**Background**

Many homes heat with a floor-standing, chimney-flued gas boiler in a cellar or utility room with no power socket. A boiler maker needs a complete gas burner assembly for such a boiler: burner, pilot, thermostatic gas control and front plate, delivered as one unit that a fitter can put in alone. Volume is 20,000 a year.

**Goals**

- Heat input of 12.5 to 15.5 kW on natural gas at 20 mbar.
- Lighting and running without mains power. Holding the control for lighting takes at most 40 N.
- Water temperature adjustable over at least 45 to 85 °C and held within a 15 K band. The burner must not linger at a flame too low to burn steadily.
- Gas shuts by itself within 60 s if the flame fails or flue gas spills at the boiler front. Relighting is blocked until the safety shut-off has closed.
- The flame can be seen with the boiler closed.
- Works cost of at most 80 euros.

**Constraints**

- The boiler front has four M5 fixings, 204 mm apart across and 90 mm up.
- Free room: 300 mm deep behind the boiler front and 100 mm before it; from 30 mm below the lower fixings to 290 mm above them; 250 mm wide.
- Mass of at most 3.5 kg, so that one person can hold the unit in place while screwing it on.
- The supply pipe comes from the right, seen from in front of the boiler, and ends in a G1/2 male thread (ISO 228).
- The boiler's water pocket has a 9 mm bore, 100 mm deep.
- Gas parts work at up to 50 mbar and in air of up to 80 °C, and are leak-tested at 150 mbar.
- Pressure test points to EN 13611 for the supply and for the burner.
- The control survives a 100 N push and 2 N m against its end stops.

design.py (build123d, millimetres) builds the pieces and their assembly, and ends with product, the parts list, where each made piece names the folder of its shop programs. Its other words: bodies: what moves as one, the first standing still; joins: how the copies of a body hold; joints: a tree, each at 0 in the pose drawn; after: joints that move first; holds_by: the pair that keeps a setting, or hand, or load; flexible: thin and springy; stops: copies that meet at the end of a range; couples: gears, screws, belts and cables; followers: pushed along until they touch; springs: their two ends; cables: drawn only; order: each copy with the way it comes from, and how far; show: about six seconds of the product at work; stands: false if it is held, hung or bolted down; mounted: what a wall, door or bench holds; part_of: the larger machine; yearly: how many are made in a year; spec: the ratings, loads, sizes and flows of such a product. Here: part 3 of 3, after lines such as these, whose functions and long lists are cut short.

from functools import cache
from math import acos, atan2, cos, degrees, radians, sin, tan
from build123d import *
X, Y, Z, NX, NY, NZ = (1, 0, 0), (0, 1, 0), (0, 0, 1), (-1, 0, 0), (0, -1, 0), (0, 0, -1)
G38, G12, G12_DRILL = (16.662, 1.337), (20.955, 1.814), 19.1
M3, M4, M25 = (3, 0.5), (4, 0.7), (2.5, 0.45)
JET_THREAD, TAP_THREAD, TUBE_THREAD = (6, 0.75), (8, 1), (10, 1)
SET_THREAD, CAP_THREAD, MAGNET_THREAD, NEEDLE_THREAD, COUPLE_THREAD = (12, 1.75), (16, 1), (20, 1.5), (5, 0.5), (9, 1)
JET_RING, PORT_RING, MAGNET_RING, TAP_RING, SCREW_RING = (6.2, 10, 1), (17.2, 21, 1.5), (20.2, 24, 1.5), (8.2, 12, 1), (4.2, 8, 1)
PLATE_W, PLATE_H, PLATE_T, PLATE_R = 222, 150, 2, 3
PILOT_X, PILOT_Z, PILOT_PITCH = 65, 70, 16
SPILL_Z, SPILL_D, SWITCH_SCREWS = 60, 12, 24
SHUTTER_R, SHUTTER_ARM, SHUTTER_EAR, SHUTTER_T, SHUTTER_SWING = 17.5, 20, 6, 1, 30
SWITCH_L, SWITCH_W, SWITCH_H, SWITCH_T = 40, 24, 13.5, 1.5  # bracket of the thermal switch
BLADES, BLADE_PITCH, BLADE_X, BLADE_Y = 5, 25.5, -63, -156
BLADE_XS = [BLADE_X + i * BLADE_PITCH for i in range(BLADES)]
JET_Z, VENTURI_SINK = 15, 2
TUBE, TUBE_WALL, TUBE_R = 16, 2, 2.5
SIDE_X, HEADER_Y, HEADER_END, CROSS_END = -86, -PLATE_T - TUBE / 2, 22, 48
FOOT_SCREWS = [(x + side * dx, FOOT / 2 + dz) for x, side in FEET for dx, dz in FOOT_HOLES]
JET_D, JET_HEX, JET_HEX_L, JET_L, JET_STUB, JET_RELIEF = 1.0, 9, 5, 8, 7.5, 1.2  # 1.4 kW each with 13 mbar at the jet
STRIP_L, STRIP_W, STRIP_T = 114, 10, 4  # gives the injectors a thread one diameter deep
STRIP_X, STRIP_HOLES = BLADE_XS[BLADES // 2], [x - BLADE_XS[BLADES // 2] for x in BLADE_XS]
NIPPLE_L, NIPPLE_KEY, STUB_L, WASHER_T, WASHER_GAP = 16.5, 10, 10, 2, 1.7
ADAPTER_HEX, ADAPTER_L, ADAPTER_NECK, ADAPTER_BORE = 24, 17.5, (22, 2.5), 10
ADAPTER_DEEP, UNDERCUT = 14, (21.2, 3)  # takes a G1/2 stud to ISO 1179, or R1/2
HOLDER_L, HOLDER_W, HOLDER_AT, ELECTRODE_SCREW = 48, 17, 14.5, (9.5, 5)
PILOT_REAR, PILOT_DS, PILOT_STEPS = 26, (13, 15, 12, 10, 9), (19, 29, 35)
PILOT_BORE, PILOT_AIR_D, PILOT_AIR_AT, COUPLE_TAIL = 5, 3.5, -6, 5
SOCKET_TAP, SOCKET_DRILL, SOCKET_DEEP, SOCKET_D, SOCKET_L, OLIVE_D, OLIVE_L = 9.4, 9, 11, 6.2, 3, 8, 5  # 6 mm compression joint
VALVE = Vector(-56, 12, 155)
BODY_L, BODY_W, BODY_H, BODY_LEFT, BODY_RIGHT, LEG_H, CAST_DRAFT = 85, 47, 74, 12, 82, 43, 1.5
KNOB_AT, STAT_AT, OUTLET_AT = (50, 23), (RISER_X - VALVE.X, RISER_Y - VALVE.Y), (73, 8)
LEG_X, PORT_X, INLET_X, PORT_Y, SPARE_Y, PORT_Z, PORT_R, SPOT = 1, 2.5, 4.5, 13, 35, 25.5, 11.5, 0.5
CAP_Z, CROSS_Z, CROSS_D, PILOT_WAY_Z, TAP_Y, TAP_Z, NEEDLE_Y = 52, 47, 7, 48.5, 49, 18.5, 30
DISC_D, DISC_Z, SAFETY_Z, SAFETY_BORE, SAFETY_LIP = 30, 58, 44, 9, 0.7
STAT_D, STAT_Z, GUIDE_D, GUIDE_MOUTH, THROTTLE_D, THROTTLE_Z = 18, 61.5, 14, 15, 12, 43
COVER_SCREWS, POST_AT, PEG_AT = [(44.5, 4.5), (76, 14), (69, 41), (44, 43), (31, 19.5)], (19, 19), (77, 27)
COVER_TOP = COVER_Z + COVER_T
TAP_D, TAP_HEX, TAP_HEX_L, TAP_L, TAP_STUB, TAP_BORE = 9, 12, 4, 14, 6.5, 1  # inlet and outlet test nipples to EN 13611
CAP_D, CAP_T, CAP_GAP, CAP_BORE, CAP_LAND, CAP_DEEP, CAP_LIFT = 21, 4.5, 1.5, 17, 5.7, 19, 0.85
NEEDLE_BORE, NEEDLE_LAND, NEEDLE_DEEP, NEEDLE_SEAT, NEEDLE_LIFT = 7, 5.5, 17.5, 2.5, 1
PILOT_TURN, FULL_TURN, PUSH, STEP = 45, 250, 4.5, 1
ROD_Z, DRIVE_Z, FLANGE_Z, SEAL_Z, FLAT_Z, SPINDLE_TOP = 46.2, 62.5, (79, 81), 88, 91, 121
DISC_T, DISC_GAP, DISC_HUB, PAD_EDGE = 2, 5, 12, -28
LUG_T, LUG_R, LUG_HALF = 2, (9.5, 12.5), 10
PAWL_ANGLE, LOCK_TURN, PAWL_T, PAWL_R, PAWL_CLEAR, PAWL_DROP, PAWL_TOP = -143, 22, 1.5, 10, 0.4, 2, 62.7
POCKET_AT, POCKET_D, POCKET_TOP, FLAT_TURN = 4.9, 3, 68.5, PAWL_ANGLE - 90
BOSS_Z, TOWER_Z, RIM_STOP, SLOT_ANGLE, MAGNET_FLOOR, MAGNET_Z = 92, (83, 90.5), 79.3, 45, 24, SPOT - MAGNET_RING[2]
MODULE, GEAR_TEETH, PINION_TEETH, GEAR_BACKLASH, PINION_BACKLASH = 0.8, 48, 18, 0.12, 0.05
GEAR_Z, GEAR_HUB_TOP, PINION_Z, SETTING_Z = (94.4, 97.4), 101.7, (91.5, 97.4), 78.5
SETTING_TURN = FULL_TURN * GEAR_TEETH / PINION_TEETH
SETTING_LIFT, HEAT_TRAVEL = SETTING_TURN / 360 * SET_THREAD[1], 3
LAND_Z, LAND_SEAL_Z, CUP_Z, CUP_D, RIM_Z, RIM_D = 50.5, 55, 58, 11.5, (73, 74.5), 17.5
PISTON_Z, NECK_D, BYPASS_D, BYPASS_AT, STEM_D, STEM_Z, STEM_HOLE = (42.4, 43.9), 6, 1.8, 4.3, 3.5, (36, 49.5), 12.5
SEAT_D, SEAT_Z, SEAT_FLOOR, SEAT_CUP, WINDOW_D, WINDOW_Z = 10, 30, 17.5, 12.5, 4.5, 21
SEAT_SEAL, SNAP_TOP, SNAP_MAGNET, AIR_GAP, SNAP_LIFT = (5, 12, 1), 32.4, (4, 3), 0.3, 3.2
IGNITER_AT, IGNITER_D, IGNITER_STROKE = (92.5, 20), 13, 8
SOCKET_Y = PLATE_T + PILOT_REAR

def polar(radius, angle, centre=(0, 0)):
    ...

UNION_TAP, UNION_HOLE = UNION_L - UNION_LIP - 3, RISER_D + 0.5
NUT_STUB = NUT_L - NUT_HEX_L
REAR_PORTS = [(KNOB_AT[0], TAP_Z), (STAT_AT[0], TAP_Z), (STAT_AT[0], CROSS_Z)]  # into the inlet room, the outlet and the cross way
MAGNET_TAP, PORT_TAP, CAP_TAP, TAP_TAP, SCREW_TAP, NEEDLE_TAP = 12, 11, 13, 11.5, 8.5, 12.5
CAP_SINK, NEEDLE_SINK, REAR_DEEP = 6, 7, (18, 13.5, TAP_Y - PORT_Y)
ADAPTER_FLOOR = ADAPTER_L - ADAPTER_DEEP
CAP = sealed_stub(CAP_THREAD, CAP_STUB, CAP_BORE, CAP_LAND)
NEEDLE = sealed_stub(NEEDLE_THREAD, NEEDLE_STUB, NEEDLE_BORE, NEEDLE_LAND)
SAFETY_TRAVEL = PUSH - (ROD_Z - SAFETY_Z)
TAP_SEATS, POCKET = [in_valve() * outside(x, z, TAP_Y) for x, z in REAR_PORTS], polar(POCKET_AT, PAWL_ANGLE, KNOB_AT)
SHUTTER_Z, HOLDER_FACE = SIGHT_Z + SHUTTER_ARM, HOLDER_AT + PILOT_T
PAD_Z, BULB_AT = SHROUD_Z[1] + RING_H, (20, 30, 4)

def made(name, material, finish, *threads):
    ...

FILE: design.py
def thread(male, size, start, end):
    start, end = [p if isinstance(p, tuple) else (0, 0, p) for p in (start, end)]
    return {"male": male, "d": size[0], "pitch": size[1], "from": start, "to": end}


def copies(name, count):
    return [f"{name}-{i + 1}" for i in range(count)]


def put(names, side, travel):
    return {"put": [names] if isinstance(names, str) else names, "from": side, "travel": travel}


def at_valve(x, y, z):
    return tuple(VALVE + (x, y, z))


DC01, S235, FREE, BRASS, STAINLESS = "steel DC01", "mild steel S235", "free-cutting steel 11SMnPb30", "brass C360", "stainless steel 304"

FERRITIC, GALVANISED, ACETAL = "stainless steel 430", "galvanised steel DX51D", "acetal (POM)"
BLACK, ZINC, BRIGHT = "black paint", "zinc steel", "stainless steel"
SHELLS, CHANNELS = copies("Blade shell", 2 * BLADES), copies("Port channel", BLADES)
BLADE_SETS = [(SHELLS[2 * i], CHANNELS[i], SHELLS[2 * i + 1]) for i in range(BLADES)]
COIL_AT, COIL_STEP, COIL_R = Vector(35, 36, 152), Vector(0.5, 0.6, -0.55), 15  # spare capillary, wound up behind the valve, a quarter turn a step
COIL = [["frame", tuple(COIL_AT + k * COIL_STEP + COIL_R * Vector(X).rotate(Axis.Y, 90 * k)), tuple(Vector(NZ).rotate(Axis.Y, 90 * k))] for k in range(17)]
INLET, BURNING = at_valve(INLET_X - ADAPTER_L, PORT_Y, PORT_Z), {"dial": FULL_TURN, "safety": SAFETY_TRAVEL}
SWITCH_TABS = [(0, PLATE_T + SWITCH_H + 18, SPILL_Z + dz) for dz in (-5, 5)]
INTERRUPTER = VALVE + (*KNOB_AT, MAGNET_Z - 3)

product = {
    "name": "Atmospheric gas burner unit, 14 kW",
    "yearly": 20000,
    "part_of": "gas boiler",
    "stands": False,
    "mounted": ["Front plate-1"],
    "pieces": {
        **made("Front plate", DC01, BLACK), **made("Shutter", DC01, ZINC), **made("Switch bracket", DC01, BLACK), **made("Support arm", DC01, BLACK),
        **made("Header tube", S235, BLACK), **made("Side tube", S235, BLACK),
        **made("Cross tube", S235, BLACK, *[thread(False, JET_THREAD, (x - SIDE_X, s * TUBE / 2, 0), (x - SIDE_X, s * (TUBE / 2 - TUBE_WALL), 0)) for x in BLADE_XS for s in (-1, 1)]),
        **made("Jet strip", S235, BLACK, *[thread(False, JET_THREAD, (x, 0, STRIP_T / 2), (x, 0, -STRIP_T / 2)) for x in STRIP_HOLES]),
        **made("End cap", DC01, BLACK), **made("Foot", DC01, BLACK), **made("Clamp plate", DC01, BLACK), **made("Riser", S235, BLACK), **made("Riser collar", S235, BLACK),
        **made("Union nut", FREE, "blackened steel", thread(False, G12, 0, -UNION_TAP)),
        **made("Injector", BRASS, "brass", thread(True, JET_THREAD, -JET_STUB, -JET_RELIEF)),
        **made("Blade shell", STAINLESS, BRIGHT), **made("Port channel", STAINLESS, BRIGHT), **made("Side bracket", GALVANISED, ZINC),
        **made("Rail", FERRITIC, BRIGHT), **made("Tray", FERRITIC, BRIGHT),
        **made("Pilot plate", FERRITIC, BRIGHT), **made("Pilot holder", FERRITIC, BRIGHT), **made("Hood half", STAINLESS, BRIGHT),
        **made("Pilot body", STAINLESS, "stainless steel", thread(False, TUBE_THREAD, -PILOT_REAR, SOCKET_TAP - PILOT_REAR)),
        **made("Pilot orifice", BRASS, "brass"), **made("Pilot tube", "aluminium 3003-H14", "aluminium"),
        **made("Tube nut", BRASS, "brass", thread(True, TUBE_THREAD, -NUT_STUB, -1.6)),
        **made("Valve body", "aluminium A380", "cast aluminium", thread(False, G38, (*STAT_AT, 0), (*STAT_AT, PORT_TAP)),
               thread(False, G38, (INLET_X, PORT_Y, PORT_Z), (INLET_X + PORT_TAP, PORT_Y, PORT_Z)),
               thread(False, CAP_THREAD, (BODY_LEFT + CAP_SINK, PORT_Y, CAP_Z), (BODY_LEFT + CAP_TAP, PORT_Y, CAP_Z)),
               thread(False, TUBE_THREAD, (*OUTLET_AT, 0), (*OUTLET_AT, SOCKET_TAP)),
               thread(False, NEEDLE_THREAD, *[(OUTLET_AT[0], NEEDLE_Y - deep, PILOT_WAY_Z) for deep in (NEEDLE_SINK, NEEDLE_TAP)]),
               *[thread(False, TAP_THREAD, (x, TAP_Y, z), (x, TAP_Y - TAP_TAP, z)) for x, z in REAR_PORTS]),
        **made("Gasket", "rubber NBR", "#4a2c18 rubber"),
        **made("Valve cover", "zinc", "yellow passivated zinc", thread(False, SET_THREAD, (*STAT_AT, TOWER_Z[1]), (*STAT_AT, TOWER_Z[0]))),
        **made("Inlet adapter", BRASS, "nickel", thread(True, G38, -STUB_L, -2.1), thread(False, G12, ADAPTER_L, ADAPTER_FLOOR + UNDERCUT[1])),
        **made("Outlet nipple", BRASS, "brass", thread(True, G38, -STUB_L, -2.1), thread(True, G12, 2, NIPPLE_L)),
        **made("Gallery cap", BRASS, "brass", thread(True, CAP_THREAD, CAP[0][1], CAP[2][1])),
        **made("Pilot needle", BRASS, "brass", thread(True, NEEDLE_THREAD, NEEDLE[0][1], NEEDLE[2][1])),
        **made("Pressure tap", BRASS, "brass", thread(True, TAP_THREAD, -TAP_STUB, -1.6)),
        **made("Spindle", BRASS, "brass"), **made("Closure", BRASS, "brass"), **made("Snap disc", BRASS, "brass"), **made("Snap seat", FREE, "nickel"),
        **made("Lug washer", DC01, ZINC), **made("Pawl", FERRITIC, BRIGHT),
        **made("Setting screw", BRASS, "brass", thread(True, SET_THREAD, SETTING_Z, PINION_Z[0] - 2.8)),
        **made("Distributor", ACETAL, "white plastic"), **made("Knob gear", ACETAL, "white plastic"),
        **made("Knob spring", STAINLESS, BRIGHT), **made("Closure spring", STAINLESS, BRIGHT), **made("Pawl spring", STAINLESS, BRIGHT),
        **made("Snap spring", STAINLESS, BRIGHT), **made("Lift spring", STAINLESS, BRIGHT),
        **made("Shroud", "ABS", "#c9b59c plastic"), **made("Knob", "PA6", "black plastic"), **made("Knob cap", "ABS", "#e8e2d6 plastic"),
        **{name: {"bought": "ISO7045 M4x6"} for name in ("Plate screw", "Pilot screw", "Tap screw", "Stay screw")},
        **{name: {"bought": "TAPPING 4.2x9.5"} for name in ("Clamp screw", "Rail screw")},
        "Switch screw": {"bought": "ISO7045 M3x20"}, "Cover screw": {"bought": "ISO7045 M3x8"}, "Electrode screw": {"bought": "ISO7045 M3x4"},
        "Shroud screw": {"bought": "ISO4762 M2.5x8"}, "Knob screw": {"bought": "ISO7045 M3x8"}, "Plug ball": {"bought": "BALL 4"},
        "Shutter screw": {"bought": "shoulder screw DIN 923 M4 x 1.6", "material": "steel", "finish": ZINC, "threads": [thread(True, M4, -6, 0)]},
        "Wave washer": {"bought": "wave spring washer 5.7 x 8.5 x 0.2, 20 N", "material": "stainless spring steel 301", "finish": BRIGHT, "flexible": True},
        "Cross plug": {"bought": "screw plug DIN 908 M8x1", "material": "brass", "finish": "brass", "threads": [thread(True, TAP_THREAD, -8, -1.6)]},
        "Strainer": {"bought": "inlet strainer for G3/8, stainless gauze of 0.2 mm mesh", "material": ACETAL, "finish": "white plastic"},
        "Snap magnet": {"bought": "MAGNET 4x3"},  # N35H, for 120 C
        "Seat seal": {"bought": "flat sealing washer 5 x 12 x 1", "material": "rubber NBR", "finish": "black rubber"},
        "Interrupter": {"bought": "thermocouple interrupter M9x1", "material": "brass", "finish": "brass", "grams": 14, "threads": [thread(True, COUPLE_THREAD, -8, 0)]},
        "Arm screw": {"bought": "ISO7045 M4x8"}, "Arm nut": {"bought": "ISO4032 M4"}, "Thermocouple nut": {"bought": "ISO4035 M8x1", "finish": "brass"},
        **{name: {"bought": f"ORING {size}", "material": "rubber NBR"} for name, size in
           (("Spindle seal", "5.3x1.5"), ("Guide seal", "11.2x1.5"), ("Cap ring", "14.2x1.5"), ("Needle seal", "4.3x1.5"))},
        "Union washer": {"bought": "flat gas gasket G1/2, hard nitrile", "material": "rubber NBR", "finish": "black rubber"},
        **{f"{name} ring": {"bought": f"sealing ring DIN 7603 A {int(bore)} x {outer} x {t}", "material": "aluminium", "finish": "aluminium"} for name, (bore, outer, t) in
           (("Injector", JET_RING), ("Port", PORT_RING), ("Magnet", MAGNET_RING), ("Tap", TAP_RING), ("Screw", SCREW_RING))},
        "Switch spacer": {"bought": "spacer tube 3.2 x 6 x 12", "material": "steel", "finish": "zinc steel"},
        "Olive": {"bought": "compression olive 6 mm", "material": "brass", "finish": "brass"},
        "Thermocouple": {"bought": "gas thermocouple 30 mV, M8x1 head", "material": "brass", "finish": "brass", "threads": [thread(True, TAP_THREAD, 0, 10)]},
        "Electrode": {"bought": "flanged spark electrode, alumina", "material": "ceramic", "finish": "white ceramic", "grams": 8},
        "Thermal switch": {"bought": "disc thermostat 110 C, normally closed, gold contacts for millivolts", "material": "ceramic", "finish": "aluminium", "grams": 7},
        "Magnet": {"bought": "thermoelectric magnet unit M20x1.5 with 4 N spring and safety disc", "material": "brass", "finish": "chrome", "grams": 45,
                   "threads": [thread(True, MAGNET_THREAD, 0, 10.5), thread(False, COUPLE_THREAD, -10, -3)]},
        "Safety disc": {"bought": "thermoelectric magnet unit M20x1.5 with 4 N spring and safety disc", "material": "rubber NBR", "finish": "black rubber", "grams": 2},  # its steel stem and armature go with it
        **{name: {"bought": "liquid-filled bellows element 40 to 90 C", "material": "phosphor bronze", "finish": "copper", "grams": 4} for name in ("Bellows head", "Bellows")},
        "Bulb": {"bought": "sensing phial 8 x 90 of the bellows element", "material": "copper", "finish": "copper", "grams": 14},  # lies loose until it goes into the boiler's water pocket
        **{name: {"bought": "piezo push-button igniter 15 kV with earth lead", "material": "PA6", "finish": "black plastic", "grams": g} for name, g in (("Igniter", 12), ("Igniter button", 2))},
    },
    "bodies": {
        "frame": ["Front plate-1"],
        "rotor": ["Knob gear-1", "Distributor-1"],
        "knob": ["Knob-1", "Knob screw-1", "Knob cap-1", "Spindle-1", "Spindle seal-1", "Lug washer-1"],
        "pawl": ["Pawl-1"],
        "safety disc": ["Safety disc-1"],
        "setting screw": ["Setting screw-1"],
        "bellows head": ["Bellows head-1"],
        "closure": ["Bellows-1", "Closure-1", "Guide seal-1"],
        "snap disc": ["Snap disc-1", "Seat seal-1", "Snap magnet-1"],
        "rate screw": ["Gallery cap-1", "Cap ring-1"],
        "needle": ["Pilot needle-1", "Needle seal-1"],
        "button": ["Igniter button-1"],
        "shutter": ["Shutter-1"],
    },
    "joins": [
        # gas-tight MAG seams and fillets on the manifold
        *[[a, b, "weld"] for a, b in (("Side tube-1", "Header tube-1"), ("Cross tube-1", "Side tube-1"), ("End cap-1", "Header tube-1"), ("End cap-2", "Cross tube-1"),
                                      ("Foot-1", "Header tube-1"), ("Foot-2", "Header tube-1"), ("Clamp plate-1", "Cross tube-1"), ("Riser-1", "Header tube-1"))],
        ["Riser collar-1", "Riser-1", "solder"], *[[name, "Cross tube-1", "solder"] for name in copies("Jet strip", 2)],  # silver-brazed by torch
        # spot welds in the hood and the blades, where each rib of the channel is welded to its shell; TIG tacks to rail, tray and pilot body
        *[[a, b, "weld"] for left, channel, right in BLADE_SETS for a, b in ((channel, left), (right, left), (right, channel))],
        *[[name, carrier, "weld"] for name in SHELLS for carrier in ("Rail-1", "Tray-1")],
        *[[name, SHELLS[0], "weld"] for name in copies("Side bracket", 2)],
        ["Hood half-1", "Hood half-2", "weld"], *[[name, "Pilot body-1", "weld"] for name in copies("Hood half", 2)],
        ["Pilot plate-1", "Pilot body-1", "braze"], ["Pilot holder-1", "Pilot body-1", "braze"],  # in a furnace, before the hood goes on
        *[[name, "Pilot tube-1", "crimp"] for name in copies("Olive", 2)],  # the tube nut swages the olive onto the tube and seals it on its cone
        *[[name, "Valve body-1", "press"] for name in copies("Plug ball", 2)],
        ["Snap seat-1", "Valve body-1", "press"], ["Strainer-1", "Valve body-1", "press"], ["Knob cap-1", "Knob-1", "press"],
        ["Snap magnet-1", "Snap disc-1", "glue"],  # set against a gauge from the rubber face
        ["Igniter-1", "Shroud-1", "snap"],
    ],
    "joints": [
        {"name": "dial", "type": "hinge", "on": "frame", "moves": "rotor", "at": at_valve(*KNOB_AT, BOSS_Z), "axis": NZ, "range": [0, FULL_TURN], "after": {"push": STEP + 0.2},
         "holds_by": ["Distributor-1", "Valve body-1"]},
        {"name": "push", "type": "slide", "on": "rotor", "moves": "knob", "at": at_valve(*KNOB_AT, BOSS_Z), "axis": NZ, "range": [0, PUSH], "after": {"dial": PILOT_TURN}},
        {"name": "safety", "type": "slide", "on": "frame", "moves": "safety disc", "at": at_valve(*KNOB_AT, SAFETY_Z), "axis": NZ, "range": [0, SAFETY_TRAVEL]},
        {"name": "interlock", "type": "slide", "on": "rotor", "moves": "pawl", "at": at_valve(*POCKET, PAWL_TOP), "axis": NZ, "range": [0, PAWL_DROP]},
        {"name": "setting", "type": "screw", "on": "frame", "moves": "setting screw", "at": at_valve(*STAT_AT, TOWER_Z[1]), "axis": Z, "pitch": SET_THREAD[1], "range": [0, SETTING_TURN]},
        {"name": "lift", "type": "slide", "on": "frame", "moves": "bellows head", "at": at_valve(*STAT_AT, SETTING_Z), "axis": Z, "range": [0, SETTING_LIFT]},
        {"name": "heat", "type": "slide", "on": "bellows head", "moves": "closure", "at": at_valve(*STAT_AT, CUP_Z), "axis": NZ, "range": [0, HEAT_TRAVEL], "holds_by": "load"},
        {"name": "snap", "type": "slide", "on": "frame", "moves": "snap disc", "at": at_valve(*STAT_AT, SEAT_Z), "axis": Z, "range": [0, SNAP_LIFT], "after": {"dial": FULL_TURN}, "holds_by": "load"},
        {"name": "rate", "type": "screw", "on": "frame", "moves": "rate screw", "at": at_valve(BODY_LEFT, PORT_Y, CAP_Z), "axis": X, "pitch": CAP_THREAD[1],
         "range": [-360, 360 * CAP_LIFT / CAP_THREAD[1]], "holds_by": ["Cap ring-1", "Valve body-1"]},
        {"name": "pilot rate", "type": "screw", "on": "frame", "moves": "needle", "at": at_valve(OUTLET_AT[0], NEEDLE_Y, PILOT_WAY_Z), "axis": NY, "pitch": NEEDLE_THREAD[1],
         "range": [0, 360 * NEEDLE_LIFT / NEEDLE_THREAD[1]], "holds_by": ["Needle seal-1", "Valve body-1"]},
        {"name": "spark", "type": "slide", "on": "frame", "moves": "button", "at": at_valve(*IGNITER_AT, PAD_Z), "axis": NZ, "range": [0, IGNITER_STROKE], "holds_by": ["Igniter button-1", "Igniter-1"]},
        {"name": "sight", "type": "hinge", "on": "frame", "moves": "shutter", "at": (PILOT_X, PLATE_T, SHUTTER_Z), "axis": NY, "holds_by": ["Wave washer-1", "Shutter-1"]},
    ],
    "stops": [*[{"joint": "dial", "at": at, "between": ["Knob-1", "Shroud-1"]} for at in (0, FULL_TURN)], {"joint": "push", "at": 0, "between": ["Spindle-1", "Valve cover-1"]},
              {"joint": "snap", "at": 0, "between": ["Seat seal-1", "Snap seat-1"]},
              {"joint": "safety", "at": SAFETY_TRAVEL, "between": ["Safety disc-1", "Magnet-1"]}],  # the armature lands on the magnet, and so ends the push
    "couples": [{"follows": "setting", "drive": "dial", "ratio": GEAR_TEETH / PINION_TEETH, "between": ["Setting screw-1", "Knob gear-1"]}],
    "followers": [{"joint": "safety", "between": ["Safety disc-1", "Spindle-1"], "toward": -1}, {"joint": "lift", "between": ["Bellows head-1", "Setting screw-1"], "toward": 1},
                  {"joint": "interlock", "between": ["Pawl-1", "Safety disc-1", "Valve body-1"], "toward": 1}],
    "springs": [{"copy": "Knob spring-1", "from": ["rotor", at_valve(*KNOB_AT, DISC_Z + DISC_GAP + DISC_T)], "to": ["knob", at_valve(*KNOB_AT, FLANGE_Z[0] - LUG_T)]},
                {"copy": "Pawl spring-1", "from": ["pawl", at_valve(*POCKET, PAWL_TOP)], "to": ["rotor", at_valve(*POCKET, POCKET_TOP)]},
                {"copy": "Lift spring-1", "from": ["frame", at_valve(*STAT_AT, SEAT_FLOOR)], "to": ["snap disc", at_valve(*STAT_AT, SEAT_Z - 1)]},
                {"copy": "Snap spring-1", "from": ["snap disc", at_valve(*STAT_AT, SNAP_TOP)], "to": ["closure", at_valve(*STAT_AT, PISTON_Z[0])]},
                {"copy": "Closure spring-1", "from": ["frame", at_valve(*STAT_AT, STAT_Z)], "to": ["closure", at_valve(*STAT_AT, RIM_Z[0])]}],
    "cables": [
        {"d": 1.5, "finish": "copper", "through": [  # capillary
            ["bellows head", at_valve(*polar(5, SLOT_ANGLE, STAT_AT), 77.5), (1, 1, 0)], ["frame", at_valve(*polar(12, SLOT_ANGLE, STAT_AT), 79.5), (1, 1, 0.5)],
            ["frame", at_valve(44, 44, 81.5), X], ["frame", at_valve(78, 42, 81), X], ["frame", at_valve(92, 40, 66), NZ], ["frame", at_valve(94, 44, 20), NZ], *COIL,
            ["frame", (30, 22, 80), NZ], ["frame", (4, 26, 20), NZ], ["frame", BULB_AT, X]]},
        {"d": 3, "finish": "black rubber", "through": [  # spark lead
            ["frame", at_valve(*IGNITER_AT, PAD_Z - 46), NZ], ["frame", at_valve(88, 54, 36), (-0.6, 0.5, -0.7)], ["frame", (16, 72, 138), (-0.3, 0.2, -1)],
            ["frame", (55, 84, 88), (1, 0, -0.4)], ["frame", (PILOT_X + PILOT_PITCH, PLATE_T - HOLDER_FACE + 26, PILOT_Z), NY]]},
        {"d": 1.5, "finish": "black rubber", "through": [
            ["frame", at_valve(*COVER_SCREWS[1], COVER_TOP + 2.4), Z], ["frame", at_valve(79, 17, 92), X], ["frame", at_valve(IGNITER_AT[0] - IGNITER_D / 2, IGNITER_AT[1], 86), X]]},
        {"d": 2.5, "finish": "copper", "through": [  # thermocouple lead: an insulated wire in a copper sheath, which is the unbroken return from the magnet
            ["frame", (PILOT_X - PILOT_PITCH, PLATE_T - HOLDER_AT + COUPLE_TAIL, PILOT_Z), Y], ["frame", (PILOT_X - PILOT_PITCH, 20, PILOT_Z), Y],
            ["frame", (24, 38, 82), (-1, 0, 0.4)], ["frame", tuple(INTERRUPTER + (0, 0, -28)), Z]]},
        *[{"d": 2, "finish": "#c98a2b plastic", "through": [  # the inner wire's loop through the thermal switch
            ["frame", tuple(INTERRUPTER + (side * 3.5, 16, -15)), Y], ["frame", (side * 5 - 3, 62, 98), NZ], ["frame", tab, NY]]} for side, tab in zip((-1, 1), SWITCH_TABS)],
    ],
    "order": [
        put("Front plate-1", Z, 10),
        {"group": "manifold", "steps": [
            put("Side tube-1", Z, 30), put("Header tube-1", X, 30), put("Cross tube-1", X, 30), put("Clamp plate-1", NY, 10),
            put(copies("Foot", 2), Y, 10), put("Riser-1", Y, 20), put("Union nut-1", Z, 25), put("Riser collar-1", Z, 30), put("Jet strip-1", NY, 10), put("Jet strip-2", Y, 10),
            put(copies("End cap", 2), X, 10),  # once the injector seats are tapped and the chips blown out
            *[put(copies(name, 2 * BLADES)[i::2], side, 10) for name in ("Injector ring", "Injector") for i, side in enumerate((NY, Y))]]},
        put("@manifold", NZ, 160), put(copies("Plate screw", len(FOOT_SCREWS)), Y, 10),
        *[{"group": f"blade {i}", "steps": [put(left, Z, 10), *([put(copies("Side bracket", 2), NX, 10)] if i == 0 else []), put(channel, X, 15), put(right, X, 15)]}
          for i, (left, channel, right) in enumerate(BLADE_SETS)],

        {"group": "pack", "steps": [put("Rail-1", Z, 10), *[put(f"@blade {i}", Z, 40) for i in reversed(range(BLADES))], put("Tray-1", NZ, 20)]},
        {"put": ["@pack"], "path": [(0, -5, 0), (135, 0, 0)]}, put("Clamp screw-1", NX, 15),
        put("Support arm-1", X, 30), put(copies("Arm screw", 2), Y, 10), put(copies("Arm nut", 2), NY, 10), put(copies("Rail screw", 2), X, 15),

        {"group": "pilot", "steps": [
            put("Pilot body-1", Z, 10), put("Pilot plate-1", Y, 30), put("Pilot holder-1", NY, 25),
            {"group": "hood", "steps": [put("Hood half-1", NZ, 10), put("Hood half-2", Z, 10)]}, put("@hood", NY, 10),
            put("Thermocouple nut-1", Z, 20), put("Thermocouple-1", Y, 70), {"put": ["Electrode-1"], "path": [(0, -26.5, 0), (25, 0, 0)]},
            put("Electrode screw-1", NY, 60), put("Pilot orifice-1", Y, 25)]},
        put("@pilot", Y, 85), put(copies("Pilot screw", 2), Y, 10),
        put("Shutter-1", Y, 5), put("Wave washer-1", Y, 5), put("Shutter screw-1", Y, 10),
        put(copies("Switch spacer", 2), Y, 10), put("Switch bracket-1", Y, 20), put("Thermal switch-1", Y, 10), put(copies("Switch screw", 2), Y, 25),
        {"group": "pilot line", "steps": [put("Pilot tube-1", Z, 10), put("Tube nut-1", Z, 30), put("Olive-1", Z, 10), put("Tube nut-2", NY, 30), put("Olive-2", NY, 10)]},
        put("@pilot line", Y, 20), put("Union washer-1", Z, 20),
        {"group": "valve", "steps": [
            put("Valve body-1", Z, 10), put("Plug ball-1", NY, 10), put("Plug ball-2", X, 10), put("Magnet ring-1", NZ, 10), put(["Magnet-1", "Safety disc-1"], NZ, 50),
            {"group": "rate screw", "steps": [put("Gallery cap-1", NX, 10), put("Cap ring-1", X, 20)]}, put("@rate screw", NX, 25),
            {"group": "needle", "steps": [put("Pilot needle-1", Y, 10), put("Needle seal-1", NY, 18)]}, put("@needle", Y, 20),
            put("Strainer-1", NX, 45), put("Port ring-1", NX, 10), put("Inlet adapter-1", NX, 15),
            {"group": "snap valve", "steps": [
                {"group": "poppet", "steps": [put("Snap disc-1", Z, 10), put("Seat seal-1", NZ, 15), put("Snap magnet-1", NZ, 5)]},
                put("Snap seat-1", Z, 10), put("Lift spring-1", Z, 15), put("@poppet", Z, 15), put("Snap spring-1", Z, 20)]},
            put("@snap valve", NZ, 55), put("Port ring-2", NZ, 10), put("Outlet nipple-1", NZ, 15), put(copies("Tap ring", 3), Y, 10), put("Cross plug-1", Y, 10),
            *[put(copies(name, 2), Y, 10) for name in ("Pressure tap", "Screw ring", "Tap screw")],
            {"group": "rotor", "steps": [put("Distributor-1", Z, 10), put("Pawl spring-1", NZ, 15), put("Pawl-1", NZ, 10)]}, put("@rotor", Z, 35), put("Knob spring-1", Z, 20),
            {"group": "spindle", "steps": [put("Spindle-1", Z, 10), put("Spindle seal-1", Z, 45), put("Lug washer-1", NZ, 35)]}, put("@spindle", Z, 40),
            {"group": "piston", "steps": [put("Closure-1", Z, 10), put("Guide seal-1", NZ, 20)]},
            put("Closure spring-1", Z, 20), put("@piston", Z, 40), put("Gasket-1", Z, 55), put(["Bellows-1", "Bellows head-1"], Z, 20),
            put("Valve cover-1", Z, 55), put(copies("Cover screw", len(COVER_SCREWS)), Z, 15),  # the open slot drops over the capillary
            put("Setting screw-1", Z, 15), put("Knob gear-1", Z, 40),  # the mesh sets the thermostat, 2.5 K a tooth
            {"group": "cowl", "steps": [put("Shroud-1", Z, 10), put(["Igniter-1", "Igniter button-1"], Z, 50)]},
            put("@cowl", Z, 90), put("Shroud screw-1", Z, 15), put("Knob-1", Z, 25), put("Knob screw-1", Z, 15), put("Knob cap-1", Z, 5)]},
        put("@valve", Z, 40), put("Stay screw-1", NY, 15), put("Interrupter-1", NZ, 10), put("Bulb-1", Y, 20),
    ],
    "spec": {
        "watts": 14000,  # heat input by gas, with 20 mbar at the inlet and 13 at the jets
        "mates": [["Inlet adapter-1", "G1/2"]],
        "hot": {**dict.fromkeys(CHANNELS, 400), "Hood half-1": 450, "Hood half-2": 450, "Bulb-1": 90, "Bellows-1": 40},
        "loads": [{"in": "Valve body-1", "bar": 0.15}, {"joint": "dial", "newton_metres": 2}, {"joint": "push", "newtons": 100}],
        "flows": [{"of": "natural gas", "bar": 0.05, "in": INLET, "out": (BLADE_X, BLADE_Y, JET_Z), "bore": 6,
                   "open": {**BURNING, "snap": SNAP_LIFT}, "shut": {**BURNING, "heat": HEAT_TRAVEL}},
                  {"of": "natural gas", "bar": 0.05, "in": INLET, "out": (PILOT_X, SOCKET_Y - SOCKET_DEEP - 1, PILOT_Z), "bore": 2,
                   "open": {"dial": PILOT_TURN, "push": PUSH}, "shut": {"dial": 0}}],
    },
    "show": [{"move": {"push": STEP + 0.2}, "seconds": 0.3}, {"move": {"dial": PILOT_TURN}, "seconds": 0.6}, {"move": {"push": PUSH}, "seconds": 0.4},
             {"move": {"spark": IGNITER_STROKE}, "seconds": 0.4}, {"move": {"spark": 0}, "seconds": 0.3}, {"move": {"push": 0}, "seconds": 0.5},
             {"move": {"sight": SHUTTER_SWING}, "seconds": 0.7}, {"move": {"dial": FULL_TURN, "snap": SNAP_LIFT}, "seconds": 1.6},
             {"move": {"heat": HEAT_TRAVEL - 0.2, "snap": 0.3}, "seconds": 1.1}, {"move": {"snap": 0}, "seconds": 0.1}],
}
